We supply therapy equipment to rehabilitation clinics and want to offer a powered hand exoskeleton for people recovering from a stroke.
A therapist fits it to the patient, who then practises opening and closing the hand at a table.

1. It moves the four fingers and the thumb of the right hand, each digit separately. It includes a tabletop forearm rest that holds the hand palm up. The hand part lifts off the rest without tools.
2. Hand to fit: fingers 20 mm wide and 18 mm deep, thumb 22 x 20 mm, knuckles 23 mm apart, 38 mm from knuckle to middle joint. Each digit adjusts lengthwise by at least 10 mm and stays where it is set.
3. Knuckles and thumb turn through 55 degrees, the fingers' middle joints through at least 55. The device must turn about the wearer's own joints.
4. A full opening or closing takes 2.5 s at most.
5. Each digit moves against 3 N (0.3 kg). On a finger this acts just beyond the middle joint.
6. The rest carries a forearm leaning with 50 N, and the hand part a hand pressing with 25 N.
7. Movement starts from the patient's own forearm muscle signals. It connects to a computer; patient circuits are isolated to IEC 60601-1.
8. The wearer can cut motor power with the free hand, up to 600 mm from the rest.
9. Supply: a 12 V medical adapter; the device draws 17 W at most.
10. Complete mass without the adapter: under 1.4 kg.
11. Without its cables, the rest covers no more than 360 x 150 mm of table. The arm can slide it about, and the computer can follow that movement.
12. It is used indoors and wiped with disinfectant between patients.
13. A digit's drive can be exchanged without soldering.
14. We expect to take 100 a year, at about EUR 4,000 each. Processes and suppliers are yours to choose.

---

**Turning about a joint I cannot reach**

The hardest need is rotation about the wearer's own knuckles. A hinge beside the finger would do it, but knuckles 23 mm apart with 20 mm fingers leave 3 mm between neighbours. So the guide has to sit on the back of the finger and turn about a centre below itself.

I use arc tracks. Two milled cheeks, 8 mm apart, stand over each knuckle. Each has an outer track of 31 mm radius and an inner one of 25 mm, both centred on the joint. A follower between them carries three rollers on each side, two in the outer track and one in the inner, so it can only rotate. Over the cheeks the module is 13 mm wide, and 14.8 mm over the roller axles' heads. Each finger has a second stage round its middle joint, with radii of 30 and 24 mm. The thumb has one stage.

The cheeks are 7075 aluminium, 2.5 mm thick, milled and hard anodised. The rollers are phosphor bronze rings, 5 x 1.4 mm, greased on 2.5 mm shoulder screws. I estimate up to 140 N on one roller when a drive stalls against a stiff knuckle. Over 2.5 x 1.4 mm that is 40 MPa, which is high for bronze; strength and wear are still to be tested.

**One drive for two joints**

Nine powered joints could mean nine motors. At 0.26 A and 12 V each, that is 28 W against an allowance of 17 W, and four more drives to pay for. Cables pulled from the rest would lighten the hand, but each digit needs a pull both ways, and ten cables would tie the hand part to the rest. I choose five bought linear actuators on the back of the hand, with a linkage that takes each middle joint along.

The linkage starts at a fixed post between the knuckle's cheeks. A 29 mm link turns a lever with arms of 19.5 and 13 mm, and a 31.5 mm push link drives the second follower. While the knuckle turns 55 degrees, the middle joint turns 65. It turns slowest on the straight finger, where the actuator has its shortest lever.

The actuator's ball joint sits 45 mm from the knuckle's centre. The distance from rear hinge to ball grows from 85.94 to 123.68 mm, so travel is 37.7 mm of a 39 mm stroke. At 18 mm/s that takes 2.1 s.

On the straight finger the force acts 24.1 mm from the knuckle: 22 N x 24.1 mm = 530 N mm. The load acts 48 mm from the knuckle and 10 mm from the middle joint, which here turns about 0.9 times as fast, so it asks 3 N x (48 + 0.9 x 10) = 171 N mm. With dry rollers and the linkage I allow 360 N mm in all. That is 360 / 24.1 = 15 N of the 22 N, at the worst place. The thumb asks only 3 x 25 = 75 N mm before friction.

**Five drives on one hand**

The actuator housings are 15 mm wide, and the knuckles lie 23 mm apart. I set the fingers on an arch of 215 mm radius, 4 degrees apart, and fan them by 4.5 degrees. At knuckle depth the arch gives 194 x 0.0698 = 13.5 mm, and the fan adds 121 x 0.0785 = 9.5 mm. Together they make the 23 mm.

The arch is a 3 mm sheet of 5052 aluminium, laser-cut and rolled, with a wing folded down for the thumb. Milling it from solid would turn most of a block into chips. Under it lies an inner platform of nylon whose skin face is, at its front end, concentric with the arch and 9 mm above the knuckle axes, half the depth of an 18 mm finger.

Length has five settings, 3 mm apart, 12 mm in all. Ribs 0.6 mm high engage recesses in the finger's base, so the base does not rely on friction to keep its setting. The inner platform leaves 1.7 mm under each finger's base, enough to lift it off the ribs. A 2 mm key reaches the fingers' screws through holes in the inner platform. They run in bronze bushes, because threads in aluminium would wear with every new patient.

The actuator's rear support must move with its finger. If it stayed put, 12 mm of adjustment would ask for 37.7 + 12 = 49.7 mm of stroke. So its screws pass a slot in the platform into a loose steel nut plate, and clamp it there by friction.

**What 100 a year allows**

If I assume EUR 20,000 for a mould of the rest's shell, that is EUR 200 a unit in the first year, a twentieth of the price, for one piece. The shell, base, inner platform, rear supports, inner finger cradles and buckles are therefore sintered nylon, which also allows undercuts and built-in springs. Links are laser-cut and reamed; pins and posts are turned. Studs, nuts, connectors and most screws have standard threads.

**A rest with its load out in front**

The rest is a hollow shell 317 mm long and 126 mm wide. A ramp falls from the hand mount into a forearm trough. The hand part drops over a rigid hook, slides back 2.8 mm and is locked by a sprung tooth.

The fingers overhang the nose, so a steel plate lies in the tail. At 64 x 46 x 5 mm it weighs about 115 g, and it adds 0.115 x 9.81 x 0.26 = 0.29 N m about the front glide. Polyethylene glides let the arm push the rest about, and an optical sensor reads the table through the floor.

**Twenty-five wires**

Each actuator has two motor leads and three for its position sensor. They end in small plugs behind the inner platform, so a drive is exchanged without solder once that platform is off. A 26-pole socket and one 6 mm cable lead to the controller in the rest, and a clip keeps the cable off the forearm. The muscle-signal stage and the USB port each have an isolated supply. The motor rail runs through a hand-held stop switch.

**Assembly and service**

I build each digit on the bench: one cheek, then posts, follower and links, then the other cheek. Finished fingers go onto the arch with two screws in front and two behind. Cable outlet, inner platform, thumb and straps follow. The rest is wired open, closed with six screws from below, and then given its hand mount and forearm pad.

**Check against the brief**

- Right hand, palm up, five separate drives, removal without tools: met. The mount takes the hand palm up only.
- Hand sizes: met for the stated hand, with knuckles 23 mm apart and cradle hollows of 11 mm radius for 20 mm fingers and a 22 mm thumb. The thumb, 20 mm deep, presses 1 mm into its 3 mm pad. All four fingers share the 38 mm joint spacing, so a hand with very unequal fingers fits less well.
- Adjustment: met, 12 mm against 10. Ribs hold the base. At a friction of 0.1 the rear support resists 22 N if each of its two M3 screws clamps with 22 / (2 x 0.1) = 110 N, a fraction of what it can give.
- Motion: met, 55 degrees at knuckles and thumb, 65 at the middle joints. The thumb has one angle on its wing. It meets the index finger before both are closed, so the controller must end a grasp there; that limit isn't in the model yet.
- Time: met without load, 2.1 s, but missed against 3 N. The 22 N is the force at stall, so the hand will be slower under load, and that time is to be tested. A drive that slows evenly toward stall holds the needed 37.7 / 2.5 = 15.1 mm/s only up to 22 x (1 - 15.1 / 18) = 3.5 N; the load asks about 4 N on average before friction. So the drives must be faster at the same force, and the controller must cap their joint current: five at stall would exceed the 17 W, but 3 N asks only 15 N of the 22 N. How much faster, and which drive of this size manages it, has to be worked out. The model that follows still has the 18 mm/s drives and no such cap.
- Force: met by calculation, 15 N of 22 N.
- Forearm load of 50 N: to be tested.
- Hand load of 25 N: missed with an empty trough. I estimate that the unit tips at 17 N under the back of the hand, at 10.5 N on the front of the inner platform, and at 5.5 N on one finger cradle. About 2 N of forearm steadies it against 25 N under the back of the hand, and about 6 N against 25 N at the front. A second tail plate would take the mass over its limit, so the front glides must move forward and further apart on a longer nose, for which 360 - 317 leaves 43 mm, and the hand mount must move back. How far, for 25 N anywhere on the hand part, has to be worked out, within the 0.06 kg left and at some cost in trough length.
- Muscle signals and computer connection: sensors and ports provided, control program still to be written. Isolation to IEC 60601-1: not shown. The supplies are isolated, but the signal paths and creepage distances must be worked out on the board; compliance to be tested.
- Stop: met, with a 1300 mm lead. It starts on the thumb side, away from the free hand, and spends about 200 mm going round the nose. The wearer sits at the tail, and the free hand may lie 600 mm from there. Round the nose and back along the rest that takes up to 200 + 317 + 600 = 1117 mm, so a 700 mm lead would fall 417 mm short. A nose 43 mm longer would take 1117 + 2 x 43 = 1203 mm, which the lead also covers.
- Power: met with the present drives, 16.6 W of 17 W. Five motors at their limit take 15.6 W, and the electronics 3.3 x 0.115 + 5 x 0.02 = 0.48 W, so under 1 W even if the converters lose half. The faster drives need this sum again, with their cap.
- Mass: to be weighed. My budget was 1.1 kg; the pieces add up to about 1.26 kg, and I allow 0.08 kg for the cables. The margin of 0.06 kg is thin, and the longer nose will use part of it, so the first unit must be weighed with that nose.
- Footprint and sliding: met, 317 x 126 mm, at most 360 x 126 mm with the longer nose, on six glides. How well the optical sensor follows the movement is to be tested.
- Disinfectant: to be tested. Painted nylon, anodised metal and closed-cell foam should stand wiping; the fabric straps and the unpainted nylon of the hand mount, rear supports and buckles are the weak spots, as is the bare aluminium of the arch, racks and side bracket. Before release the palm and wrist straps, which are sewn on, must be coated, the digits' straps coated or changed with each patient, that nylon sealed and that aluminium anodised.
- Exchange without soldering: met, by a five-pole plug on each drive's lead.
- Price: not costed; parts and labour must still be added up against the EUR 4,000. Five drives instead of nine, folded sheet and no moulds serve it.

The sintered floor of the rest may also curl. I have ribbed it, and the first ones need checking on a flat table.

The model that follows does not yet have the steadier stance or the faster drives with their current cap. I will not release it for patients until it has both.

design.py (build123d, millimetres) builds the pieces and their assembly, and ends with product, the parts list, where each made piece names the folder of its shop programs. Its other words: bodies: what moves as one, the first standing still; joins: how the copies of a body hold; joints: a tree, each at 0 in the pose drawn; stops: copies that meet at the end of a range; loops: pins that close a linkage; couples: gears, screws, belts and cables; order: each copy with the way it comes from, and how far; show: about six seconds of the product at work; beside: lies by the product; carries: the load of its use; yearly: how many are made in a year; spec: the ratings, loads, sizes and flows of such a product; drives: what moves each axis; tools: tool points with their payload; harnesses: wires and cables with their ends, holds and runs, cut to length. Part 1 of 3:

FILE: design.py
"""Powered right-hand rehabilitation brace, docked palm up on its forearm rest.

Five linear actuators push followers along arc tracks that are centred on the wearer's knuckles.
On each finger a link, a lever and a push link turn the middle joint with the knuckle.

Frames. Rest: x from the nose to the elbow. Brace and digits: x toward the finger tips, y toward the thumb,
z out of the back of the hand; a digit's origin is its knuckle. Bearings are angles from +z toward +x.
"""

from functools import cache
from math import acos, atan2, ceil, cos, degrees, dist, hypot, radians, sin, sqrt, tan

from build123d import *


# ---- Pose and settings
FINGERS = ("index", "middle", "ring", "little")
DIGITS = (*FINGERS, "thumb")
FLEXED = {"index": 1, "middle": 2, "ring": 3, "little": 6, "thumb": 24}
SETTING = {"index": -3, "middle": 0, "ring": 0, "little": -3, "thumb": -3}
MCP_RANGE, PIP_RANGE = 55, 65
BRACE_AT, BRACE_YAW, BRACE_PITCH, BRACE_ROLL = (83.5, 12, 89.5), 10.5, 3, -5.5

# ---- Guide stages
CHEEK_T, CHEEK_GAP, FOLLOWER_W = 2.5, 8, 7.8
MODULE_W = CHEEK_GAP + 2 * CHEEK_T
PIN_D, SHORT_PIN = 2, 6  # ISO 8734, hardened
PIN_BORE = PIN_D + 0.02  # reamed, with room for retaining compound
AXLE_D, AXLE_L, AXLE_THREAD, AXLE_THREAD_L, AXLE_HEAD, AXLE_HEAD_T = 2.48, 2.5, 2, 3, 4.5, 1  # shoulder screw 2.5 f9 x 2.5, M2
ROLLER_D, ROLLER_BORE, ROLLER_W, ROLLER_Y = 5, 2.5, 1.4, 4.95
TRACK_W, TRACK_DEPTH, SLOT_W = ROLLER_D + 0.06, 1.6, ROLLER_BORE + 0.3
MCP, PIP = (0, 0), (38, 2)
# The outer pins stand far enough apart to spare the rollers at a stall, which lengthens the outer tracks
KNUCKLE_PINS = ((31, -56.5), (31, -38.5), (25, -47))  # radius and bearing with the finger straight
MIDDLE_PINS = ((30, -50), (30, -34), (24, -39.5))
KNUCKLE_RIM, KNUCKLE_BACK, MIDDLE_RIM, POINTER = 21, 38.5, 20, 1.5
ANCHOR, PIVOT, TIP_SPACER = (7, 37.5), (19.5, 33), (54, 34.5)
BASE_SCREWS, TAB_SCREWS = ((-40, 15), (-32.5, 15)), ((2.5, 17.3), (9.5, 17.3))
SMALL_SCREW, SMALL_CLEAR, SMALL_SINK = 1.6, 1.8, 3.2  # ISO 7046 M1.6
M3, M3_CLEAR, M4 = 3, 3.4, 4
CRADLE_Z, CRADLE_SCREW_X, CRADLE_SCREW_Y, CRADLE_STEP, CRADLE_TAP, CRADLE_DRILL = 15, 6, 2, 30, 4.2, 5.2
TAB_X, TAB_TOP = (0.4, 12.2), 19.4
FORK_W, FORK_HOLE = 2, (47.5, 18)
FORKS = {"rear": ((32, 17), -38), "front": ((44.5, 17), 90)}  # a point on the floor, and the bearing in which it opens
FOLLOWER_WINDOW, FOLLOWER_WINDOW_W = ((-13, 22), (-2.2, 21)), 5  # lightens the first follower

# ---- Coupling
LINK_T, LINK_PLAY = 1.5, 0.1
LINK_LENGTH, LEVER_ARM = 29, 19.5
# The middle joint turns slowest on the straight finger, where the actuator's arm is shortest
CRANK_ARM, CRANK_BEND, PUSH_LENGTH, PUSH_RADIUS = 13, 213, 31.5, 22.5
HUB_R, EYE_R, LINK_W = 2.8, 2.3, 3
SPACER_D, JOURNAL_BORE, JOURNAL_D, SHOULDER_L, COLLAR_L = 4.5, 3.2, 3.15, 3.15, 1.55
LINK_PIN_HEAD, LINK_PIN_HEAD_T, LINK_PIN_D, LINK_PIN_L, LINK_BORE = 3.5, 0.7, 2.03, 3.2, 2.1

# ---- Ball joint
BALL_RADIUS, BALL_BEARING, BALL_D = 45, -52, 5
BARREL_D = 10
WINDOW_W, WINDOW_BEARING, WINDOW_FLOOR = 5.2, -118, 0.5
SEAT_D, SEAT_PITCH, SEAT_L, SEAT_CONE, SEAT_KEY = 7, 0.75, 4.9, 2, 2  # M7 x 0.75, set with a hexagon key
STUD_NECK, STUD_COLLAR, STUD_REACH, STUD_THREAD, STUD_RELIEF, STUD_FLATS = 2.6, 5.3, 7, 5, (2.3, 1.5), 5.5

# ---- Actuator, from its hinge pin
HINGE_D, HINGE_H, HINGE_TO_MCP, MCP_DROP = 4, 15, 121, 21
HINGE_HEAD, HINGE_HEAD_T = 5.5, 0.8
TAIL_W, HOUSING_X, HOUSING_W, HOUSING_Z = 8, (6, 41), 15, (-10.5, 7.5)
TUBE_X, TUBE_W, TUBE_WALL, CAP_END = (28.5, 75.5), 12, 1, 77.5
ROD_D, ROD_END, STROKE, LEAD = 9, 78.3, 39, 2
MOTOR_X, GEARBOX_X, BEARING_X, NUT_L, SCREW_D, SCREW_END = 7.2, 19.5, (29, 32), 4.5, 4, 72.8
UNIT_SCREWS, UNIT_SCREW_HEAD, UNIT_SCREW_SHANK = tuple((x, z) for x in (9, 33) for z in (-8.5, 5.5)), (2, 0.5), (1, 0.9)
LEAD_EXIT = (16, 0, HOUSING_Z[0])
SUPPORT_L, SUPPORT_W, SUPPORT_TAIL_W, SUPPORT_H, SUPPORT_FLOOR = 26, 14, 11.2, 24, 4
SUPPORT_SCREWS, SCOOP_X, SCOOP_W = (-19, -12), (-26, -10), 7.6
SLEEVE_D, SLEEVE_BORE, SLEEVE_L, SLEEVE_FLANGE = 4.8, 3.2, 3.2, 6.5  # takes a screw's load past the nylon
NUT_PLATE_W, NUT_PLATE_T, NUT_PLATE_SAG = 7, 3, 0.06  # under the arch its edges bear, and its middle stands off by the sag
KNURL_RISE = 0.05
SUPPORT_BORE = HINGE_D - 0.04  # printed under size, then drilled in line

# ---- Length setting
SETTINGS = (-3, 0, 3, 6, 9)
BAR_PITCH, BAR_W, BAR_H, BAR_COUNT, RECESS_COUNT = SETTINGS[1] - SETTINGS[0], 1.4, 0.6, 4, 8
BARS_X = -54
LENGTH_SCREWS = (BARS_X - 5.5, BARS_X + 1.5)
# The length screws run in countersunk bronze bushes, whose ends also locate the racks
BUSH_D, BUSH_L, BUSH_HEAD, BUSH_RIM, BUSH_SINK, BUSH_CLEAR = 4.8, 4.1, 6.2, 0.2, 6.6, 5
BASE_Z, BASE_REAR, BLOCK_X, BLOCK_TOP, HEAD_POCKET_W, HEAD_POCKET_DEPTH = (12.7, 16.4), -73, (-42.5, -30), 17.3, 6.2, 1.8
RECESS_X, RECESS_W, RECESS_DEPTH = BARS_X - BAR_PITCH, 1.55, BAR_H + 0.1
BASE_SLOT_X, BASE_SLOT = sum(LENGTH_SCREWS) / 2 - BAR_PITCH, LENGTH_SCREWS[1] - LENGTH_SCREWS[0] + SETTINGS[-1] - SETTINGS[0]
SUPPORT_SLOT = (SUPPORT_SCREWS[0] + SETTINGS[0], SUPPORT_SCREWS[1] + SETTINGS[-1])  # in the platform: a loosened rear support follows its finger
RACK_X, RACK_HALF, RACK_SEAT_HALF, RACK_RELIEF = (97, 113.3), 38, 10.3, 8
THUMB_RACK, THUMB_RACK_X, THUMB_RACK_SCREWS, THUMB_RACK_SPARES = (21, 22), -56.3, (17, 17), (6, 15)

# ---- Outer platform
PLATE_T, PLATE_L, ARCH_R, ARCH_HALF = 3, 120, 215, 7
RETURN_FLAT, RETURN_R, FLANGE_W, SHOULDER_W, PLATE_CORNER = 1.7, 24, 17, 9, 14
TAPER_X, TAPER_W, WRIST_CORNER = 44, 9, 9
WING_YAW, WING_BEND, WING_R = 5, 81, 4
FINGER_ROLL, FINGER_FAN, HINGE_X = 4, 4.5, 41
FINGER_STEPS = {name: 1.5 - k for k, name in enumerate(FINGERS)}
ARCH_WINDOWS = ((3.4, 10.6, 0, 3.4), (44, 79, 6, 3), (85, 96.5, 11, 4))  # from x, to x, reach into the shoulder, corner
# A rib under the little finger's actuator carries the rolled bend past the windows' ends
FLANGE_WINDOWS = ((ARCH_WINDOWS[2][:2], (-40, -32), 3), ((35, 45), (-39, -32), 3))
CROSS_BAR_X = (ARCH_WINDOWS[1][1] + ARCH_WINDOWS[2][0]) / 2
WING_OUTLINE = ((95, 32, 12), (86.5, 60.5, 5), (-20.5, 30, 9), (-14.5, 6, 6), (0, 3, 0))  # swept back to carry the thumb behind the palm strap
WING_WINDOW = ((42, 6, 3), (79.5, 6, 3), (77.5, 22.5, 3), (42, 21.5, 3))
WING_SLOT, WING_SLOT_W, EDGE_SLOTS, EDGE_SLOT_L, EDGE_SLOT_Y = ((103, 15), (96.5, 21.5)), 4.5, (4, 24, 44), 16, 12
WIRE_HOLE_X, WIRE_HOLE_L, WIRE_HOLE_PAST, GROMMET_HOLE, GROMMET_X = 104, 14, 1.5, 11, 15.5
THUMB_AT, THUMB_DROP = (13, 19.5), 16  # the thumb has one angle on its wing

# ---- Side bracket, inner platform and straps
BRACKET_T, BRACKET_R, BRACKET_Y, BRACKET_X, BRACKET_L, BRACKET_Z = 2, 2, -53, 61, 70, (-33.5, -12)
BRACKET_LEG_W, BRACKET_LEG_END, BRACKET_HOLES_Y, BRACKET_HOLE_PITCH, BRACKET_WINDOW = 31, -19.5, (-43.5, -35), 16, 12
LEG_WINDOW, LEG_WINDOW_Y, FACE_SLOT, FACE_SLOT_PITCH, FACE_SLOT_Z = 8, -26.5, (12, 2.5), 50, -29.5
STUD_XS, STUD_Z, STUD_HOLE = (BRACKET_X - 27, BRACKET_X + 27), -21, 4.3  # ISO 273 fine
STUD_SHANK, WING_STUD_SHANK, WING_SPACER_D, WING_SPACER_L = 8, 13, 9, 4  # nuts and tips stay below the skin side
SPACER_WAY_X = 50  # the spacers slide in behind the wing, between the grommet and the thumb's rack
STUD_FLANGE, STUD_GROOVE, STUD_HEAD = (9, 2.2), (5, 3.4), (7.5, 2)  # width, length; the flange is a hexagon
KNUCKLE_DEPTH = 9  # from the back of the hand to the knuckles' axes; it leaves the finger bases 1.7 to lift off their bars
SHELL_ROWS = ((15, -37.5, 30.5, 2.8), (55, -42, 34.5, 1), (90, -46, 38.5, 0.2), (120, -47, 43, 0), (150, -47, 46.5, 0))  # x, little side, thumb side, fall of the crown
SHELL_WALL, SHELL_CORNER, SHELL_RIM, BOSS_D, BOSS_FLOOR, NUT_POCKET = 2, 13, -31, 12, 2, 7.4
SHELL_WINDOW, SHELL_WINDOW_Y, LABEL_SIZE, LABEL_DEPTH = (28, 10), -30, (16, 20), 0.4
KEY_HOLE = 3.5  # a 2 mm hexagon key reaches each length screw through the inner platform
BUCKLE_T, BUCKLE_W, BUCKLE_KNEE, BUCKLE_LEAN, BUCKLE_ARM, BUCKLE_BAR, FRAME_T, KEYHOLE = 2.9, 22, 12.5, 10, 7, 5, 4, 6.5
FRAME_L, NECK_Y, NECK_SECTION = 6, 9.5, (2.5, 20)
BAR_OFFSET = {"wrist": 0, "palm": 2}  # the slanted bar stands out, to pass the bracket as its buckle goes on
HEEL_H, HEEL_GAP, THROAT, NIB_R, PAWL_T, PAWL_SLIT, PAWL_Y = 2.2, 11, 4.7, 0.8, 1.4, 0.6, (-2, 4)
WEB_W, WEB_T, LAYER_GAP = 15, 1.5, 0.1
STRAP_TILT = {"wrist": 0, "palm": 25}
STRAP_SKEW = {"wrist": 0, "palm": 15}  # the palm strap runs forward to the horn, through the web in front of the thumb
LUG_BAR = {"wrist": (31, 16), "palm": (49.5, 35)}
HORN_X, HORN_L, HORN_YAW = 117, 25, 8
HORN_ROOT = ((38.9, -17.5, 0, 1.2), (42.9, -23, 0, FRAME_T), (43.2, -28.2, 15, FRAME_T))  # y, z, tilt and thickness of the buttress that grows out of the wall
STRAP_ARCS = {"wrist": ((-15, -1), 41.5), "palm": ((11, -25.5), 68)}  # centre and radius
STRAP_TAILS = {"wrist": (26, 11), "palm": (5, 4)}
SEAM_BEARING, SEAM_R = {"wrist": 47, "palm": 25}, 6  # where the end round the lug is sewn down
PAD_W, PAD_T, KEEPER_W, KEEPER_T = 19, 4, 9, 1
PAD_BEARINGS = {"wrist": (-53, 40), "palm": (-34, 21)}
KEEPER_BEARING, KEEPER_CREST = {"wrist": -28, "palm": -11}, 35  # the strap's free end passes over the keeper on this radius

# ---- Cradles
INNER_CRADLE_X, INNER_CRADLE_W, INNER_WINDOW_X = (2.5, 24), 22.5, 14
OUTER_CRADLE_X, OUTER_CRADLE_W, CRADLE_FLOOR, CRADLE_HOLLOW, CRADLE_CORNER = (2.5, 26), 16, 3, 11, 2.5
SPINE_W, RAIL_Z, RAIL_EDGE, STRAP_POCKET, STRAP_POCKET_Z, HEAD_SLOT_W, CRADLE_HOLE = 10, (9, 12), 0.8, (11.4, 12, 1.1), 13.4, 3.7, 1.9
FINGER_STRAP_X, FINGER_STRAP_W, FINGER_STRAP_T = 18, 10, 1
THUMB_CRADLE_X, THUMB_STRAP_X = (1, 37), 25
FINGER_LOOP, THUMB_LOOP, RAIL_TURN = (0.8, 8.9, 220), (-0.5, 11.2, 235), (6.4, 10.4, 2.3)  # the inner turn's height, radius and wrap; centre and radius round a rail
FINGER_PAD_L, FINGER_PAD_T, FINGER_PAD_ARC = 24, 3, 96

# ---- Cable outlet and connectors
OUTLET_X, OUTLET_AXIS, OUTLET_R, OUTLET_SKIRT, OUTLET_SCREWS = 87, (-11, 6), 11.5, 3, ((99, 5.5), (113, 5.5))
SKIRT_X, OUTLET_SINK = (94, 118), (0.66, -0.75)
SOCKET_THREAD, SOCKET_PITCH, SOCKET_NOSE, RING_NUT_D, RING_NUT_T = 14, 1, 4, 18, 2.5
# Each socket goes in from behind with its wires on; its hexagon shoulder is keyed in a pocket, and only the ring nut turns
SOCKET_HOLE, SOCKET_WALL, SOCKET_DEPTH, SOCKET_L, SOCKET_FLATS, SOCKET_SHOULDER, SOCKET_PLAY, OUTLET_FLOOR = 14.2, 3, 5.5, 6.5, 17, 2.5, 0.3, 1.2
BRACE_PLUG_L, REST_PLUG_L, BOOT_L = 49, 20, 28

# ---- Forearm rest
FOOT_H, SEAM_Z, REST_WALL, NOSE_WALL, BAND_DEPTH, BASE_FLOOR = 2, 6, 2.5, 2, 1.6, 4
WALL_STEP = REST_WALL + BAND_DEPTH - NOSE_WALL
REST_STATIONS = (  # the seam's x and y, then the ridge's x, y and z
    (4, 0, 30, 0, 65), (6, 19, 32, 13, 65), (15, 38, 38, 24, 65), (32, 53, 50, 31, 65), (56, 61, 67, 34, 65), (88, 63, 92, 34, 65),
    (124, 63, 125, 34, 65), (164, 59, 165, 32, 66), (208, 53, 209, 29, 62), (256, 45, 251, 26, 55), (290, 36, 278, 22, 49),
    (312, 23, 293, 15, 44), (321, 0, 299, 0, 42))
FLANK = ((0, 0), (0.06, 0.25), (0.19, 0.52), (0.42, 0.77), (0.72, 0.94), (1, 1))  # share of the way in and up, from seam to ridge
HOLLOW = ((6, 0.87), (11, 0.47), (15, 0))  # mm inside the ridge, share of its height over the trough's floor
TROUGH_AT, TROUGH_FALL, REST_RINGS = (160, 46), 4.5, 24
BAND = ((132, 70, 0), (150, 24, 7), (330, 11, 0), (330, 70, 0))
DECK_Z, INSERT_TOP, INSERT_X, INSERT_HALF, INSERT_WELL = 61, 66, (28, 129), 34, 1.5
RAMP_AT, RAMP_FALL, RAMP_R, RAMP_HALF = (130, 0, 60), 25, 60, 29
ARM_PAD_L, ARM_PAD_T, ARM_PAD_ARC = 30, 10, 32
INSERT_SCREWS = ((61, -22), (61, 22), (120, -25), (120, 25))
CASE_SCREWS = tuple((x, side * y) for x, y in ((40, 42), (150, 46), (262, 29)) for side in (-1, 1))
FEET = tuple((x, side * y) for x, y in ((12.5, 9), (70, 53), (290, 26)) for side in (-1, 1))
FOOT_HOLE, FOOT_STEM, FOOT_BARB, FOOT_SLIT = 4, 4.1, 0.35, 1.2
WEIGHT_X, WEIGHT_W, WEIGHT_T, WEIGHT_Z, WEIGHT_SCREWS = (239, 303), 46, 5, 6.5, ((250, 0), (292, 0))  # offsets the brace's overhang
POST_Z, POST_D, POST_WEB, DECK_BOSS_D, CASE_SCREW_Z, PILOT = 9, 7, 2, 10, 6, 2.3
PORT_W, PORT_Z, LENS_T, LENS_X = 13, (7, 19), 3, (6, 20)
PANEL_AT, PANEL_LEAN, PANEL_YAW, PANEL_SIZE, PANEL_T = (84, 56.5, 27), 12, 2, (70, 20), 1
PANEL_HOLES = {"flexor": (28, 5), "extensor": (17, 5), "reference": (6, 5), "supply": (-8, 8), "stop": (-25, 8)}
TAIL_AT, BRACE_CABLE_D = (315, 0, 19), 6
CLIP_AT, CLIP_YAW, CLIP_L = (262, 45, 32), -10, 8
BOARD_Z, BOARD_T, BOARD_HOLE, BOARD_PILOT = 8, 1.6, 2.6, 1.7
BOARD_OUTLINE = ((10, -12), (32, -35), (180, -35), (180, 35), (32, 35), (10, 12))
BOARD_SCREWS = ((27, -20), (27, 20), (100, -31), (100, 31), (175, -30), (175, 30))
TRACKER_X, TRACKER_Z, TRACKER_SCREW_Y, TRACKER_SOCKET = 222, 9, 13, (-11.5, 6)
CROSS_RIB_XS, CROSS_RIB = (80, 125), (2, 119, 1.8)  # low enough to pass under the board
TIE_BRIDGE = (215, 25, 12)
POST_HALF, POST_BACK, POST_FOOT, DOCK_PLAY, DOCK_SLIDE, HOOK_HALF, HOOK_T = 26, -5, (16, 32), 0.2, 2.8, 5.8, 3
LATCH_X, LATCH_Y, LATCH_Z, LATCH_GAP, TOOTH_Y, LATCH_TAB, DOCK_PAD_W = (0.2, 5.8), (-47, 14), (14, 18), 0.6, (-22, -14), 13, 10
SENSORS, SENSOR_SIZE = ((-3, -30, 93), (-101, -6, 15)), (38, 13, 6)
ELECTRODE_AT, STOP_AT, STOP_D, STOP_L = (340, 112), (320, 190), 24, 75

# ---- Pin orders
ACTUATOR_CORES = (("{}_OUT2", "black"), ("{}_OUT1", "brown"), ("+3V3", "violet"), ("{}_WIPER", "grey"), ("GND", "blue"))
BRACE_NETS = [net.format(name.upper()) for name in DIGITS for net, _ in ACTUATOR_CORES]
SENSOR_NETS = {"flexor": ("EMG_3V3", "FLEXOR", "EMG_GND"), "extensor": ("EMG_3V3", "EXTENSOR", "EMG_GND"), "reference": ("REFERENCE",)}
REFERENCE_POLES = 4  # its plug fits no sensor's socket, and it uses the pole that those lack
TRACKER_NETS = ("+3V3", "TRACK_CLOCK", "TRACK_DATA", "GND")
SUPPLY_NETS, STOP_NETS = ("INLET", "GND"), ("+12V", "MOTOR_12V")
SUPPLY_VOLTS, MOTOR_AMPS = 12, 0.25  # a motor at stall

FROM_BASE = (Align.CENTER, Align.CENTER, Align.MIN)
FROM_TOP = (Align.CENTER, Align.CENTER, Align.MAX)


# ---- Plane geometry

def polar(radius, angle, centre=MCP):
    return centre[0] + radius * sin(radians(angle)), centre[1] + radius * cos(radians(angle))


def bearing(start, end):
    return degrees(atan2(end[0] - start[0], end[1] - start[1]))


def turned(point, angle, centre=MCP):
    return polar(dist(point, centre), bearing(centre, point) + angle, centre)


def corner(a, b, opposite):
    return degrees(acos((a * a + b * b - opposite * opposite) / (2 * a * b)))


def linkage(flexed):
    """Pins and bearings of the coupling, as the second stage sees them, and the actuator's length and rise."""
    anchor = turned(ANCHOR, -flexed)
    lever = bearing(PIVOT, anchor) + corner(dist(anchor, PIVOT), LEVER_ARM, LINK_LENGTH)
    top, crank = polar(LEVER_ARM, lever, PIVOT), polar(CRANK_ARM, lever + CRANK_BEND, PIVOT)
    follower = bearing(PIP, crank) + corner(dist(PIP, crank), PUSH_RADIUS, PUSH_LENGTH)
    wrist, ball = polar(PUSH_RADIUS, follower, PIP), turned(BALL, flexed)
    return {"top": top, "crank": crank, "wrist": wrist, "lever": lever, "follower": follower, "link": bearing(anchor, top) + flexed,
            "push": bearing(crank, wrist), "length": dist(HINGE, ball), "rise": bearing(HINGE, ball) - 90}


def walk(start, heading, legs):
    """Points and headings along a path of legs: a length, or (degrees to the left, radius)."""
    (x, y), poses = start, [(*start, heading)]
    for leg in legs:
        angle, chord = (leg[0], 2 * leg[1] * sin(radians(abs(leg[0]) / 2))) if isinstance(leg, tuple) else (0, leg)
        x, y, heading = x + chord * cos(radians(heading + angle / 2)), y + chord * sin(radians(heading + angle / 2)), heading + angle
        poses.append((x, y, heading))
    return poses


def belt(circles, lead, trail=0):
    """The path of a strap round circles (x, y, radius), wrapped lead degrees round the first and trail round the last."""
    spans = [sqrt(dist(a[:2], b[:2]) ** 2 - (b[2] - a[2]) ** 2) for a, b in zip(circles, circles[1:])]
    headings = [degrees(atan2(b[1] - a[1], b[0] - a[0]) - atan2(b[2] - a[2], span)) for a, b, span in zip(circles, circles[1:], spans)]
    senses = [1 if circle[2] > 0 else -1 for circle in circles]
    wraps = [lead, *(sense * (b - a) % 360 for sense, a, b in zip(senses[1:], headings, headings[1:])), trail]
    arcs = [(sense * wrap, abs(circle[2])) for sense, wrap, circle in zip(senses, wraps, circles)]
    heading = headings[0] - senses[0] * lead
    return polar(-circles[0][2], -heading, circles[0][:2]), heading, [leg for pair in zip(arcs, spans) for leg in pair] + arcs[-1:]


def band(path, right, left):
    """The face between two offsets of a path: the section of a bent sheet or strap."""
    start, heading, legs = path
    poses = walk(start, heading, [(leg[0] / 2, leg[1]) if isinstance(leg, tuple) else leg / 2 for leg in legs for _ in range(2)])
    sides = [[polar(offset, -way, (x, y)) for x, y, way in poses] for offset in (right, left)]
    with BuildSketch() as section:
        with BuildLine():
            for points in sides:
                for k, leg in enumerate(legs):
                    if isinstance(leg, tuple):
                        ThreePointArc(*points[2 * k:2 * k + 3])
                    else:
                        Line(points[2 * k], points[2 * k + 2])
            for end in (0, -1):
                Line(sides[0][end], sides[1][end])
        make_face()
    return section.sketch


def nearest(vertices, point):
    return vertices.sort_by_distance((*point, 0))[0]


def outline(*corners):
    """A polygon of corners (x, y, radius)."""
    with BuildSketch() as shape:
        with BuildLine():
            Polyline(*[point[:2] for point in corners], close=True)
        make_face()
        for x, y, radius in corners:
            if radius:
                fillet(nearest(shape.vertices(), (x, y)), radius)
    return shape.sketch


def span(xs, ys, radius=0):
    """A rectangle from its two ranges."""
    return outline((xs[0], ys[0], radius), (xs[1], ys[0], radius), (xs[1], ys[1], radius), (xs[0], ys[1], radius))


def spun(*profile):
    """A round part about z from its half section (radius, z)."""
    with BuildPart() as part:
        with BuildSketch(Plane.XZ):
            Polygon(*profile, align=None)
        revolve(axis=Axis.Z)
    return part.part


# ---- Frames

def across(point, y=0, side=1):
    """On a cross pin of a digit: z runs along y toward that side."""
    return Pos(point[0], y, point[1]) * Rot(-90 * side, 0, 0)


def swung(point, angle):
    return Pos(point[0], 0, point[1]) * Rot(0, angle, 0)


def finger_seat(step):
    """On the platform under a finger's hinge pin, so many finger pitches from the crown."""
    setback = (abs(step) - 0.5) * ARCH_R * radians(FINGER_ROLL) * sin(radians(FINGER_FAN))
    return Pos(HINGE_X - setback, 0, 0) * on_arch(step * FINGER_ROLL) * Rot(0, 0, step * FINGER_FAN)


def on_arch(angle, radius=ARCH_R):
    return Pos(0, 0, -radius) * Rot(-angle, 0, 0) * Pos(0, 0, radius)


BALL, HINGE = polar(BALL_RADIUS, BALL_BEARING), (-HINGE_TO_MCP, MCP_DROP + HINGE_H)
OPEN, SHUT = linkage(0), linkage(MCP_RANGE)
FOLD = on_arch(ARCH_HALF) * Pos(0, SHOULDER_W, 0) * Rot(0, 0, WING_YAW)
FOLD_L = PLATE_L / cos(radians(WING_YAW))
WING = FOLD * on_arch(WING_BEND, WING_R + PLATE_T)
THUMB_ON_WING = Pos(*THUMB_AT) * Rot(0, 0, THUMB_DROP)
GROMMET_ON_WING = THUMB_ON_WING * Pos(GROMMET_X, 0)
SEATS = {**{name: finger_seat(step) for name, step in FINGER_STEPS.items()}, "thumb": WING * THUMB_ON_WING}
TO_KNUCKLE = Pos(HINGE_TO_MCP, 0, -MCP_DROP)
FLANGE_EDGE = walk((0, 0), 180, [(ARCH_HALF, ARCH_R), RETURN_FLAT, (-ARCH_HALF, RETURN_R), FLANGE_W])[-1][:2]
ARCH_PATH = (FLANGE_EDGE, 0, [FLANGE_W, (ARCH_HALF, RETURN_R), RETURN_FLAT, (-2 * ARCH_HALF, ARCH_R), 25])
LEG_Z = FLANGE_EDGE[1] - PLATE_T
BRACKET_HOLES = [(BRACKET_X + side * BRACKET_HOLE_PITCH / 2, y) for y in BRACKET_HOLES_Y for side in (-1, 1)]
LEG_WINDOWS = [(x, LEG_WINDOW_Y) for x, _ in BRACKET_HOLES[:2]]
BRACKET_STUDS = [Pos(x, BRACKET_Y, STUD_Z) * Rot(90, 0, 0) for x in STUD_XS]
WING_STUDS = [WING * Pos(x, 8.5) for x in (34, 87)]
STUDS = [(place, BRACKET_T) for place in BRACKET_STUDS] + [(place, PLATE_T + WING_SPACER_L) for place in WING_STUDS]
THUMB_RACK_HOLES, THUMB_SPARE_HOLES = ([(THUMB_RACK_X + a * x / 2, b * y / 2) for a in (-1, 1) for b in (-1, 1)] for x, y in (THUMB_RACK_SCREWS, THUMB_RACK_SPARES))
PLATE_BUSHES = [seat * Pos(HINGE_TO_MCP + x, 0) for seat in SEATS.values() for x in LENGTH_SCREWS]
PLATE_TAPPED = [Pos(x, y, FLANGE_EDGE[1]) for x, y in BRACKET_HOLES] + [WING * Pos(*point) for point in OUTLET_SCREWS]
PLATE_DRILLED = ([(place, STUD_HOLE) for place in WING_STUDS]
                 + [(SEATS["thumb"] * Pos(HINGE_TO_MCP + x, y), d) for holes, d in ((THUMB_RACK_HOLES, SMALL_CLEAR), (THUMB_SPARE_HOLES, M3_CLEAR)) for x, y in holes])
ROUND_HAND = Plane((0, 0, 0), (0, 1, 0), (-1, 0, 0)).location
BUCKLE_PLANES = {name: Pos(x, 0, STUD_Z) * Rot(0, -STRAP_TILT[name], 0) * ROUND_HAND for name, x in zip(STRAP_TILT, STUD_XS)}
BUCKLE_Y = BRACKET_Y - STUD_FLANGE[1] - STUD_GROOVE[1] / 2
BUCKLE_BARS = {name: polar(BUCKLE_ARM, BUCKLE_LEAN, (BUCKLE_Y - offset, BUCKLE_KNEE)) for name, offset in BAR_OFFSET.items()}
STRAP_PLANES = {name: BUCKLE_PLANES[name] * Pos(y, 0) * Rot(0, STRAP_SKEW[name], 0) * Pos(-y, 0) for name, (y, _) in BUCKLE_BARS.items()}
OUTLET_FACE = Plane((OUTLET_X, *OUTLET_AXIS), (0, *OUTLET_SINK), (-1, 0, 0)).location
BRACE = Pos(*BRACE_AT) * Rot(0, 0, BRACE_YAW) * Rot(0, BRACE_PITCH, 0) * Rot(BRACE_ROLL, 0, 0) * Rot(0, 180, 0)
RAMP = Pos(*RAMP_AT) * Rot(0, RAMP_FALL, 0)
PANEL = Pos(*PANEL_AT) * Rot(0, 0, 180 + PANEL_YAW) * Rot(90 - PANEL_LEAN, 0, 0)
TAIL = Pos(*TAIL_AT) * Plane.YZ.location
CABLE_CLIP = Pos(*CLIP_AT) * Rot(0, 0, CLIP_YAW) * Rot(0, 90, 0)


# ---- Guide stages

def tracks(centre, pins, travel):
    """Radius, first and last bearing of the outer and the inner track."""
    (outer, rear), (_, front), (inner, single) = pins
    return [(centre, outer, rear, front + travel), (centre, inner, single, single + travel)]


KNUCKLE_TRACKS, MIDDLE_TRACKS = tracks(MCP, KNUCKLE_PINS, MCP_RANGE), tracks(PIP, MIDDLE_PINS, PIP_RANGE)
KNUCKLE_HOLES, MIDDLE_HOLES = (*BASE_SCREWS, ANCHOR), (*TAB_SCREWS, PIVOT, TIP_SPACER)


def arc_slots(arcs, width):
    with BuildSketch() as slots:
        for centre, radius, first, last in arcs:
            SlotArc(Edge.make_three_point_arc(*(polar(radius, angle, centre) for angle in (first, (first + last) / 2, last))), width)
    return slots.sketch


def joint_clearance(centre, radius):
    """The room round the wearer's joint, less the pointer that shows where the joint belongs."""
    with BuildSketch() as room:
        with Locations(centre):
            Circle(radius)
            Polygon((0, radius - POINTER), (2 * POINTER, radius + POINTER), (-2 * POINTER, radius + POINTER), align=None, mode=Mode.SUBTRACT)
    return room.sketch


def knuckle_cheek_outline():
    heel, crest = (-sqrt(KNUCKLE_BACK ** 2 - BLOCK_TOP ** 2), BLOCK_TOP), polar(KNUCKLE_BACK, -7)
    front = ((7, 20.4, 3), (13.1, 28.7, 4), (10.2, 40.6, 3))
    with BuildSketch() as shape:
        with BuildLine():
            Polyline(heel, (BLOCK_X[0], BLOCK_TOP), (BLOCK_X[0], BASE_Z[0]), (0, BASE_Z[0]), (2, front[0][1]), *[point[:2] for point in front], crest)
            RadiusArc(heel, crest, KNUCKLE_BACK)
        make_face()
        for x, z, radius in (*front, (*heel, 2)):
            fillet(nearest(shape.vertices(), (x, z)), radius)
        add(joint_clearance(MCP, KNUCKLE_RIM), mode=Mode.SUBTRACT)
    return shape.sketch


def middle_cheek_outline():
    sole = CRADLE_Z + 0.2
    with BuildSketch() as shape:
        add(outline((TAB_X[0], sole, 2), (38, sole, 0), (40, 19.3, 0), (50.5, 19.3, 3), (57.4, 26, 4), (57.4, 37.8, 3.3),
                    (17.5, 36.2, 3.2), (8.2, TAB_TOP, 2.5), (TAB_X[0], TAB_TOP, 2)))
        add(joint_clearance(PIP, MIDDLE_RIM), mode=Mode.SUBTRACT)
    return shape.sketch


def cheek(shape, arcs, holes):
    """The cheek on the thumb side: roller tracks outside, with slots for the axles through their floors."""
    with BuildPart() as part:
        with BuildSketch(Plane.XZ.offset(-MODULE_W / 2)):
            add(shape)
            add(arc_slots(arcs, SLOT_W), mode=Mode.SUBTRACT)
        extrude(amount=CHEEK_T)
        with BuildSketch(Plane.XZ.offset(-MODULE_W / 2)):
            add(arc_slots(arcs, TRACK_W))
        extrude(amount=TRACK_DEPTH, mode=Mode.SUBTRACT)
        with Locations(*[across(hole, MODULE_W / 2) for hole in holes]):
            CounterSinkHole(SMALL_CLEAR / 2, SMALL_SINK / 2, counter_sink_angle=90)
    return part.part


@cache
def make_knuckle_cheek_radial():
    return cheek(knuckle_cheek_outline(), KNUCKLE_TRACKS, KNUCKLE_HOLES)


def make_knuckle_cheek_ulnar():
    return mirror(make_knuckle_cheek_radial(), Plane.XZ)


@cache
def make_middle_cheek_radial():
    return cheek(middle_cheek_outline(), MIDDLE_TRACKS, MIDDLE_HOLES)


def make_middle_cheek_ulnar():
    return mirror(make_middle_cheek_radial(), Plane.XZ)


def base_outline():
    wide, narrow, shoulder = MODULE_W / 2, CHEEK_GAP / 2, BLOCK_X[0] - 1.6
    half = ((BASE_REAR, wide, 6), (shoulder, wide, 0), (shoulder, narrow, 1.6), (BLOCK_X[1], narrow, 0))
    return outline(*half, *[(x, -y, radius) for x, y, radius in reversed(half)])


def make_finger_base():
    with BuildPart() as part:
        with BuildSketch(Plane.XY.offset(BASE_Z[0])):
            add(base_outline())
            with Locations((BASE_SLOT_X, 0)):
                SlotCenterToCenter(BASE_SLOT, M3_CLEAR, mode=Mode.SUBTRACT)
        extrude(amount=BLOCK_TOP - BASE_Z[0])
        with BuildSketch(Plane.XZ):
            add(span((BASE_REAR, BLOCK_X[0]), (BASE_Z[1], BLOCK_TOP)))
            with Locations((RECESS_X, BASE_Z[1])), GridLocations(BAR_PITCH, 0, RECESS_COUNT, 1):
                Rectangle(RECESS_W, 2 * RECESS_DEPTH)
        extrude(amount=MODULE_W, both=True, mode=Mode.SUBTRACT)
        with BuildSketch(Plane.XY.offset(BASE_Z[0])), Locations((BASE_SLOT_X, 0)):
            SlotCenterToCenter(BASE_SLOT, HEAD_POCKET_W)
        extrude(amount=HEAD_POCKET_DEPTH, mode=Mode.SUBTRACT)
        with Locations(*[across(point) for point in BASE_SCREWS]):
            Hole(SMALL_SCREW / 2)
    return part.part


def knuckle_follower_outline():
    with BuildSketch() as shape:
        add(outline((TAB_X[1], CRADLE_Z, 0.5), (TAB_X[1], TAB_TOP - 0.2, 1), (3, 25, 8), (-10, 27.4, 20), (-20, 27, 3), (-28.4, 22.6, 3), (-32.8, 27.2, 0),
                    (-34.9, 23.8, 0), (-29, 19, 4), (-29, 13.6, 2.4), (-18, 13.9, 4), (-8, 17.5, 14), (0, CRADLE_Z, 2)))
        with Locations(BALL):
            Circle(BARREL_D / 2)
        roots = [v for v in shape.vertices() if abs(dist((v.X, v.Y), BALL) - BARREL_D / 2) < 0.01 and v.Y < BALL[1] - 0.1]
        fillet(roots, 1.6)
    return shape.sketch


def follower_window():
    with BuildSketch() as shape:
        SlotArc(Edge.make_line(*FOLLOWER_WINDOW), FOLLOWER_WINDOW_W)
    return shape.sketch


def cradle_screws(step=0):
    return [(CRADLE_SCREW_X + step, side * CRADLE_SCREW_Y, CRADLE_Z) for side in (-1, 1)]


def cradle_screw_hole():
    return spun((0, 0), (SMALL_SCREW / 2, 0), (SMALL_SCREW / 2, CRADLE_TAP), (0.625, CRADLE_TAP), (0.625, CRADLE_DRILL), (0, CRADLE_DRILL + 0.37))


def make_knuckle_follower():
    with BuildPart() as part:
        with BuildSketch(Plane.XZ):
            add(knuckle_follower_outline())
            add(follower_window(), mode=Mode.SUBTRACT)
        extrude(amount=FOLLOWER_W / 2, both=True)
        with BuildSketch(Plane.XZ):  # lands for the second stage's cheeks
            add(knuckle_follower_outline())
            add(span(TAB_X, (CRADLE_Z, TAB_TOP)), mode=Mode.INTERSECT)
        extrude(amount=CHEEK_GAP / 2, both=True)
        with Locations(across(BALL)):
            Cylinder(BARREL_D / 2, MODULE_W)
            Hole(SEAT_D / 2)
        with Locations(swung(BALL, WINDOW_BEARING) * Pos(0, 0, WINDOW_FLOOR)):
            Box(BARREL_D + 2, WINDOW_W, BARREL_D, align=FROM_BASE, mode=Mode.SUBTRACT)
        with Locations(*[across(polar(*pin)) for pin in KNUCKLE_PINS]):
            Hole(AXLE_THREAD / 2)
        with Locations(*[across(point) for point in TAB_SCREWS]):
            Hole(SMALL_SCREW / 2)
        with Locations(*cradle_screws()):
            add(cradle_screw_hole(), mode=Mode.SUBTRACT)
    return part.part


MIDDLE_PIN_HOLES = [polar(*pin, PIP) for pin in MIDDLE_PINS]


def middle_follower_outline():
    return outline((53, CRADLE_Z, 0.5), (53, 17.5, 1), (42, 27, 8), (30, 28.5, 15), (20.5, 29.6, 2.3), (10.9, 20.2, 2.1), (22, 17.6, 3), (31, 18.4, 2.2), (33, CRADLE_Z, 0.5))


def make_middle_follower():
    with BuildPart() as part:
        with BuildSketch(Plane.XZ):
            add(middle_follower_outline())
            with Locations(*MIDDLE_PIN_HOLES):
                Circle(AXLE_THREAD / 2, mode=Mode.SUBTRACT)
            with Locations(OPEN["wrist"], FORK_HOLE):
                Circle(PIN_BORE / 2, mode=Mode.SUBTRACT)
        extrude(amount=FOLLOWER_W / 2, both=True)
        with Locations(*[swung(*fork) for fork in FORKS.values()]):  # the rear fork takes the push link
            Box(60, FORK_W, 30, align=FROM_BASE, mode=Mode.SUBTRACT)
        with Locations(*cradle_screws(CRADLE_STEP)):
            add(cradle_screw_hole(), mode=Mode.SUBTRACT)
    return part.part


# ---- Coupling: each link stands along z from its first eye; an eye is (centre, outer radius, bore)

LINK_EYES = (((0, 0), HUB_R, JOURNAL_BORE), ((0, LINK_LENGTH), EYE_R, LINK_BORE))
PUSH_EYES = (((0, 0), EYE_R, LINK_BORE), ((0, PUSH_LENGTH), EYE_R, LINK_BORE))
LEVER_EYES = (((0, 0), HUB_R, JOURNAL_BORE), ((0, LEVER_ARM), EYE_R, PIN_D), (polar(CRANK_ARM, CRANK_BEND), EYE_R, PIN_D))
LEVER_W = 4.4


def link_outline(eyes, width):
    with BuildSketch() as shape:
        for (x, y), _, _ in eyes[1:]:
            SlotCenterPoint((x / 2, y / 2), (x, y), width)
        for centre, radius, _ in eyes:
            with Locations(centre):
                Circle(radius)
    return shape.sketch


def flat_link(eyes, width):
    with BuildPart() as part:
        with BuildSketch(Plane.XZ):
            add(link_outline(eyes, width))
            for centre, _, bore in eyes:
                with Locations(centre):
                    Circle(bore / 2, mode=Mode.SUBTRACT)
        extrude(amount=LINK_T / 2, both=True)
    return part.part


def make_coupling_link():
    return flat_link(LINK_EYES, LINK_W)


def make_lever():
    return flat_link(LEVER_EYES, LEVER_W)


def make_push_link():
    return flat_link(PUSH_EYES, LINK_W)


# ---- Turned parts: outside profiles as (radius, z), from the free end toward the chuck

def barrel(d, length, edge):
    return [(d / 2 - edge, length), (d / 2, length - edge), (d / 2, 0)]


SPACER_PROFILE = barrel(SPACER_D, CHEEK_GAP, 0.2)
COLLAR_PROFILE = barrel(SPACER_D, COLLAR_L, 0.1)
POST_PROFILE = [*barrel(JOURNAL_D, CHEEK_GAP, 0.3)[:2], (JOURNAL_D / 2, SHOULDER_L), (SPACER_D / 2, SHOULDER_L), (SPACER_D / 2, 0)]
LINK_PIN_PROFILE = [*barrel(LINK_PIN_D, LINK_PIN_L, 0.2), (LINK_PIN_HEAD / 2, 0), (LINK_PIN_HEAD / 2, -LINK_PIN_HEAD_T)]
HINGE_PIN_PROFILE = [*barrel(HINGE_D + KNURL_RISE, SUPPORT_W, 0.4), (HINGE_HEAD / 2, 0), (HINGE_HEAD / 2, -HINGE_HEAD_T)]
SEAT_PROFILE = barrel(SEAT_D, SEAT_L, 0.6)
ROLLER_PROFILE = barrel(ROLLER_D, ROLLER_W, 0.1)
WING_SPACER_PROFILE = barrel(WING_SPACER_D, WING_SPACER_L, 0.4)
# Sleeve and bush are knurled and pressed in; z runs from the face of the head.
SLEEVE_R, BUSH_R = (SLEEVE_D + KNURL_RISE) / 2, (BUSH_D + KNURL_RISE) / 2
SLEEVE_PROFILE = [*barrel(2 * SLEEVE_R, SUPPORT_FLOOR, 0.3)[:2], (SLEEVE_R, SUPPORT_FLOOR - SLEEVE_L), (SLEEVE_FLANGE / 2, SUPPORT_FLOOR - SLEEVE_L), (SLEEVE_FLANGE / 2, 0)]
BUSH_PROFILE = [*barrel(2 * BUSH_R, BUSH_L, 0.3)[:2], (BUSH_R, BUSH_SINK / 2 - BUSH_R), (BUSH_HEAD / 2, BUSH_RIM), (BUSH_HEAD / 2, 0)]


def make_tip_spacer():
    return spun((SMALL_SCREW / 2, CHEEK_GAP), *SPACER_PROFILE, (SMALL_SCREW / 2, 0))


def make_pivot_post():
    return spun((SMALL_SCREW / 2, CHEEK_GAP), *POST_PROFILE, (SMALL_SCREW / 2, 0))


def make_collar():
    return spun((JOURNAL_BORE / 2, COLLAR_L), *COLLAR_PROFILE, (JOURNAL_BORE / 2, 0))


def make_link_pin():
    return spun((0, LINK_PIN_L), *LINK_PIN_PROFILE, (0, -LINK_PIN_HEAD_T))


def make_hinge_pin():
    return spun((0, SUPPORT_W), *HINGE_PIN_PROFILE, (0, -HINGE_HEAD_T))


def make_support_sleeve():
    return spun((SLEEVE_BORE / 2, SUPPORT_FLOOR), *SLEEVE_PROFILE, (SLEEVE_BORE / 2, 0))


def make_length_bush():
    return spun((M3 / 2, BUSH_L), *BUSH_PROFILE, (M3 / 2, 0))


def make_roller():
    """Runs greased on its axle's shoulder, between the track's floor and the axle's head."""
    return spun((ROLLER_BORE / 2, ROLLER_W), *ROLLER_PROFILE, (ROLLER_BORE / 2, 0))


def make_ball_seat():
    with BuildPart() as part:
        add(spun((0, SEAT_L - SEAT_CONE), (SEAT_CONE, SEAT_L), *SEAT_PROFILE, (0, 0)))
        with BuildSketch():
            RegularPolygon(SEAT_KEY / 2, 6, major_radius=False)
        extrude(amount=SEAT_L, mode=Mode.SUBTRACT)
    return part.part

BALL_BACK = polar(BALL_D / 2, 135)
NECK_START = (STUD_NECK / 2, BALL_BACK[1] - BALL_BACK[0] + STUD_NECK / 2)
STUD_END, RELIEF_END = -STUD_REACH - STUD_THREAD, -STUD_REACH - STUD_RELIEF[1]


def make_ball_stud():
    with BuildPart() as part:
        with BuildSketch(Plane.XZ):
            with BuildLine():
                ThreePointArc((0, BALL_D / 2), (BALL_D / 2, 0), BALL_BACK)
                Polyline(BALL_BACK, NECK_START, (STUD_NECK / 2, -STUD_COLLAR), (BALL_D / 2, -STUD_COLLAR), (BALL_D / 2, -STUD_REACH),
                         (STUD_RELIEF[0] / 2, -STUD_REACH), (STUD_RELIEF[0] / 2, RELIEF_END), (M3 / 2, RELIEF_END),
                         (M3 / 2, STUD_END + 0.4), (M3 / 2 - 0.4, STUD_END), (0, STUD_END), (0, BALL_D / 2))
            make_face()
        revolve(axis=Axis.Z)
        with BuildSketch(Plane.XY.offset(-STUD_REACH)):
            RegularPolygon(STUD_FLATS / 2, 6, major_radius=False)
        extrude(amount=STUD_REACH - STUD_COLLAR)
    return part.part


STUD_TOP = STUD_FLANGE[1] + STUD_GROOVE[1] + STUD_HEAD[1]


def grooved_stud(shank):
    with BuildPart() as part:
        Cylinder(M4 / 2, shank, align=FROM_TOP)
        flats, height = STUD_FLANGE
        with BuildSketch():
            RegularPolygon(flats / 2, 6, major_radius=False)
        extrude(amount=height)
        for d, length in (STUD_GROOVE, STUD_HEAD):
            with Locations((0, 0, height)):
                Cylinder(d / 2, length, align=FROM_BASE)
            height += length
        rims = part.edges().filter_by(GeomType.CIRCLE).sort_by(Axis.Z)
        chamfer([rims[0], rims[-1]], 0.5)
    return part.part


def make_strap_stud():
    return grooved_stud(STUD_SHANK)


def make_wing_stud():
    return grooved_stud(WING_STUD_SHANK)


def make_wing_spacer():
    return spun((STUD_HOLE / 2, WING_SPACER_L), *WING_SPACER_PROFILE, (STUD_HOLE / 2, 0))


# ---- Cradles, finger straps and pads

def digit_loop(z, radius, wrap):
    """From one rail round the digit, over both rails and round the digit again: the lap has length to spare for a thick one."""
    (rail_y, rail_z, turn), layer = RAIL_TURN, FINGER_STRAP_T + LAYER_GAP
    return belt(((-rail_y, rail_z, turn + layer), (0, z, radius + layer), RAIL_TURN, (-rail_y, rail_z, turn), (0, z, radius)), 20, wrap)


FINGER_STRAP_PATH, THUMB_STRAP_PATH = digit_loop(*FINGER_LOOP), digit_loop(*THUMB_LOOP)
HOLLOW_CENTRE = (0, CRADLE_Z - CRADLE_FLOOR - CRADLE_HOLLOW)
HEAD_SEAT_Z = CRADLE_Z - 1.5


def arc_path(centre, radius, first, last):
    """Clockwise from one bearing to another."""
    return polar(radius, first, centre), -first, [(first - last, radius)]


FINGER_PAD_PATH = arc_path(HOLLOW_CENTRE, CRADLE_HOLLOW - FINGER_PAD_T / 2, -FINGER_PAD_ARC / 2, FINGER_PAD_ARC / 2)


def strip(path, thickness, width):
    """A strip bent along a path in the XY plane."""
    with BuildPart() as part:
        with BuildSketch():
            add(band(path, -thickness / 2, thickness / 2))
        extrude(amount=width / 2, both=True)
    return part.part


def cradle_fixings():
    with BuildPart() as cutter:
        with BuildSketch(Plane.XY.offset(HEAD_SEAT_Z)), Locations((CRADLE_SCREW_X, 0)):
            SlotCenterToCenter(2 * CRADLE_SCREW_Y, HEAD_SLOT_W, rotation=90)
        extrude(amount=-5)
        with Locations(*cradle_screws()):
            Cylinder(CRADLE_HOLE / 2, 4)
    return cutter.part


def make_inner_cradle():
    (rear, front), half, rim = INNER_CRADLE_X, INNER_CRADLE_W / 2, 4.5
    with BuildPart() as part:
        with BuildSketch(Plane.YZ):
            add(outline((-half, rim, 0), (half, rim, 0), (half, CRADLE_Z, 5), (-half, CRADLE_Z, 5)))
            Circle(CRADLE_HOLLOW, mode=Mode.SUBTRACT)
        extrude(amount=front)
        with BuildSketch(Plane.XZ):
            add(outline((rear, CRADLE_Z, 0), (rear, 12, 1), (5.5, rim, 1.5), (16, rim, 1.5), (front, 13.5, 0.5), (front, CRADLE_Z, 0)))
            with Locations((11, rim + 2.6)):
                SlotOverall(9.5, 2, mode=Mode.SUBTRACT)
        extrude(amount=half, both=True, mode=Mode.INTERSECT)
        with BuildSketch(), Locations((INNER_WINDOW_X, 0)):
            Circle(CRADLE_HOLE / 2)
            with GridLocations(0, 9, 1, 2):
                RectangleRounded(10, 3.5, 0.8)
        extrude(amount=CRADLE_Z, mode=Mode.SUBTRACT)
        add(cradle_fixings(), mode=Mode.SUBTRACT)
    return part.part


def cradle_outline(xs):
    return span(xs, (-OUTER_CRADLE_W / 2, OUTER_CRADLE_W / 2), CRADLE_CORNER)


def strap_cradle(xs, strap_x):
    side, (low, high) = OUTER_CRADLE_W / 2, RAIL_Z
    half = ((side, low), (side, high - RAIL_EDGE), (side - RAIL_EDGE, high), (SPINE_W / 2, high), (SPINE_W / 2, CRADLE_Z))
    with BuildPart() as part:
        with BuildSketch(Plane.YZ):
            Polygon(*half, *[(-y, z) for y, z in reversed(half)], align=None)
            with Locations(HOLLOW_CENTRE):
                Circle(CRADLE_HOLLOW, mode=Mode.SUBTRACT)
        extrude(amount=xs[1])
        with BuildSketch():
            add(cradle_outline(xs))
        extrude(amount=CRADLE_Z, mode=Mode.INTERSECT)
        with BuildSketch(), Locations((strap_x, 0)):  # the strap runs over both rails and under the spine
            RectangleRounded(*STRAP_POCKET)
        extrude(amount=STRAP_POCKET_Z, mode=Mode.SUBTRACT)
        add(cradle_fixings(), mode=Mode.SUBTRACT)
    return part.part


def make_outer_cradle():
    return strap_cradle(OUTER_CRADLE_X, FINGER_STRAP_X)


def make_thumb_cradle():
    return strap_cradle(THUMB_CRADLE_X, THUMB_STRAP_X)


def make_thumb_strap():
    return strip(THUMB_STRAP_PATH, FINGER_STRAP_T, FINGER_STRAP_W)


def make_finger_strap():
    return strip(FINGER_STRAP_PATH, FINGER_STRAP_T, FINGER_STRAP_W)


def make_finger_pad():
    return strip(FINGER_PAD_PATH, FINGER_PAD_T, FINGER_PAD_L)


# ---- Chassis

def make_rear_support():
    nose = 4
    with BuildPart() as part:
        with BuildSketch(Plane.XZ):
            add(outline((-SUPPORT_L, 0, 0), (0, 0, 0), (nose, 12, 4), (nose, 19, 4), (2.5, SUPPORT_H, 1), (-3.5, SUPPORT_H, 2), (-16, 7.5, 20), (-SUPPORT_L, SUPPORT_FLOOR, 0)))
        extrude(amount=SUPPORT_W / 2, both=True)
        with BuildSketch():
            half = ((-SUPPORT_L, SUPPORT_TAIL_W / 2, 5.4), (0, SUPPORT_W / 2, 0), (nose + 1, SUPPORT_W / 2, 0))
            add(outline(*half, *[(x, -y, radius) for x, y, radius in reversed(half)]))
            with Locations(*[(x, 0) for x in SUPPORT_SCREWS]):
                Circle(SLEEVE_D / 2, mode=Mode.SUBTRACT)
        extrude(amount=SUPPORT_H, mode=Mode.INTERSECT)
        with BuildSketch(Plane.XY.offset(SLEEVE_L)):  # scoop for the screw heads
            SlotCenterPoint((sum(SCOOP_X) / 2, 0), (SCOOP_X[0], 0), SCOOP_W)
        extrude(amount=SUPPORT_H, mode=Mode.SUBTRACT)
        with BuildSketch(Plane.XZ):  # fork for the actuator's tail
            add(outline((-4.6, -1, 0), (6, -1, 0), (6, HINGE_H + 5, 0), (-4.6, HINGE_H + 5, 4)))
        extrude(amount=TAIL_W / 2 + 0.25, both=True, mode=Mode.SUBTRACT)
        with BuildSketch(Plane.YZ), Locations((0, 9)), GridLocations(1.6, 0, 5, 1):
            Circle(0.4)
        extrude(amount=SUPPORT_SCREWS[1], mode=Mode.SUBTRACT)
        with Locations(across((0, HINGE_H))):
            Hole(SUPPORT_BORE / 2)
    return part.part


def nut_plate_outline():
    with BuildSketch() as shape:
        SlotCenterPoint((sum(SUPPORT_SCREWS) / 2, 0), (SUPPORT_SCREWS[0], 0), NUT_PLATE_W)
    return shape.sketch


def make_nut_plate():
    """Slides under the platform with its rear support, and takes both of its screws."""
    with BuildPart() as part:
        with BuildSketch():
            add(nut_plate_outline())
            with Locations(*[(x, 0) for x in SUPPORT_SCREWS]):
                Circle(M3 / 2, mode=Mode.SUBTRACT)
        extrude(amount=NUT_PLATE_T)
    return part.part


def wing_outline():
    """The thumb wing, from the end of its bend."""
    with BuildSketch() as shape:
        add(outline((0, 0, 0), (FOLD_L, 0, 0), (FOLD_L, 2, 0), (FOLD_L - 4, 9, 0), *WING_OUTLINE))
        add(outline(*WING_WINDOW), mode=Mode.SUBTRACT)
        SlotArc(Edge.make_line(*WING_SLOT), WING_SLOT_W, mode=Mode.SUBTRACT)
        with Locations(*[THUMB_ON_WING * Pos(x, EDGE_SLOT_Y) for x in EDGE_SLOTS]):
            SlotOverall(EDGE_SLOT_L, WING_SLOT_W, mode=Mode.SUBTRACT)
        with Locations(GROMMET_ON_WING):  # for the thumb's lead
            Circle(GROMMET_HOLE / 2, mode=Mode.SUBTRACT)
    return shape.sketch


def arch_outline(edge, far):
    """The arch from above; its flange narrows toward the wrist."""
    return outline((0, edge + TAPER_W, WRIST_CORNER), (TAPER_X, edge, 30), (PLATE_L, edge, PLATE_CORNER), (PLATE_L, far + PLATE_L * tan(radians(WING_YAW)), 0), (0, far, 0))


def arch_window(first, last, reach, radius):
    path = (polar(ARCH_R, -ARCH_HALF, (0, -ARCH_R)), ARCH_HALF, [(-2 * ARCH_HALF, ARCH_R), *[reach] * bool(reach)])
    with BuildPart() as cutter:
        with BuildSketch(Plane.YZ.offset(first)):
            add(band(path, -PLATE_T - 1, 1))
        extrude(amount=last - first)
        upright = cutter.edges().filter_by(lambda edge: abs(edge.length - PLATE_T - 2) < 0.01).sort_by(Axis.Y)
        fillet(upright[:2] + upright[-2:], radius)
    return cutter.part


def support_slot():
    with BuildSketch() as shape:
        SlotCenterPoint((sum(SUPPORT_SLOT) / 2, 0), (SUPPORT_SLOT[0], 0), M3_CLEAR)
    return shape.sketch


def make_outer_platform():
    fold_section = Plane(FOLD * Plane.YZ.location)
    with BuildPart() as part:
        with BuildSketch(Plane.YZ):
            add(band(ARCH_PATH, -PLATE_T, 0))
        extrude(amount=PLATE_L)
        with BuildSketch():
            add(arch_outline(FLANGE_EDGE[0], 60))
            for window in FLANGE_WINDOWS:
                add(span(*window), mode=Mode.SUBTRACT)
        extrude(amount=20, both=True, mode=Mode.INTERSECT)
        split(bisect_by=Plane(FOLD * Plane.XZ.location))
        with BuildSketch(fold_section):
            add(band(((0, 0), 0, [(-WING_BEND, WING_R + PLATE_T)]), -PLATE_T, 0))
        extrude(amount=FOLD_L)
        with BuildSketch(Plane(WING)):
            add(wing_outline())
        extrude(amount=-PLATE_T)
        for window in ARCH_WINDOWS:
            add(arch_window(*window), mode=Mode.SUBTRACT)
        with BuildSketch(fold_section.offset(WIRE_HOLE_X)):
            add(band(((-WIRE_HOLE_PAST, 0), 0, [WIRE_HOLE_PAST, (-WING_BEND, WING_R + PLATE_T), WIRE_HOLE_PAST]), -PLATE_T - 1, 1))
        extrude(amount=WIRE_HOLE_L / 2, both=True, mode=Mode.SUBTRACT)
        with BuildSketch(*[Plane(seat) for seat in SEATS.values()]):
            add(support_slot())
        extrude(amount=PLATE_T + 1, both=True, mode=Mode.SUBTRACT)
        with Locations(*PLATE_BUSHES):
            CounterSinkHole(BUSH_D / 2, BUSH_SINK / 2, PLATE_T + 1, counter_sink_angle=90)
        with Locations(*PLATE_TAPPED):
            Cylinder(M3 / 2, 4 * PLATE_T, mode=Mode.SUBTRACT)
        for place, d in PLATE_DRILLED:
            with Locations(place):
                Cylinder(d / 2, 3 * PLATE_T, mode=Mode.SUBTRACT)
    return part.part


def rack_grooves():
    """From x to x in a digit's frame: the gaps between the bars, and the relief on both sides of them."""
    bars = [BARS_X + (k - (BAR_COUNT - 1) / 2) * BAR_PITCH for k in range(BAR_COUNT)]
    edges = [bars[0] - BAR_W / 2 - RACK_RELIEF, *(x + side * BAR_W / 2 for x in bars for side in (-1, 1)), bars[-1] + BAR_W / 2 + RACK_RELIEF]
    return list(zip(edges[::2], edges[1::2]))


RACK_SEAT_YS = {name: (-RACK_SEAT_HALF - 3 * (name == "little"), RACK_SEAT_HALF + 3 * (name == "index")) for name in FINGERS}
RACK_HOLES = [SEATS[name] * TO_KNUCKLE * Pos(x, 0, BASE_Z[1]) for name in FINGERS for x in LENGTH_SCREWS]
BAR_TOP_R = ARCH_R - MCP_DROP + BASE_Z[1] - BAR_H
RACK_FACETS = [polar(BAR_TOP_R / cos(radians(past)), side * (angle + past), (0, -ARCH_R))
               for side, angle, past in ((-1, 1.5 * FINGER_ROLL, 12), (-1, FINGER_ROLL / 2, FINGER_ROLL / 2), (1, FINGER_ROLL / 2, -FINGER_ROLL / 2),
                                         (1, FINGER_ROLL / 2, FINGER_ROLL / 2), (1, 1.5 * FINGER_ROLL, 12))]
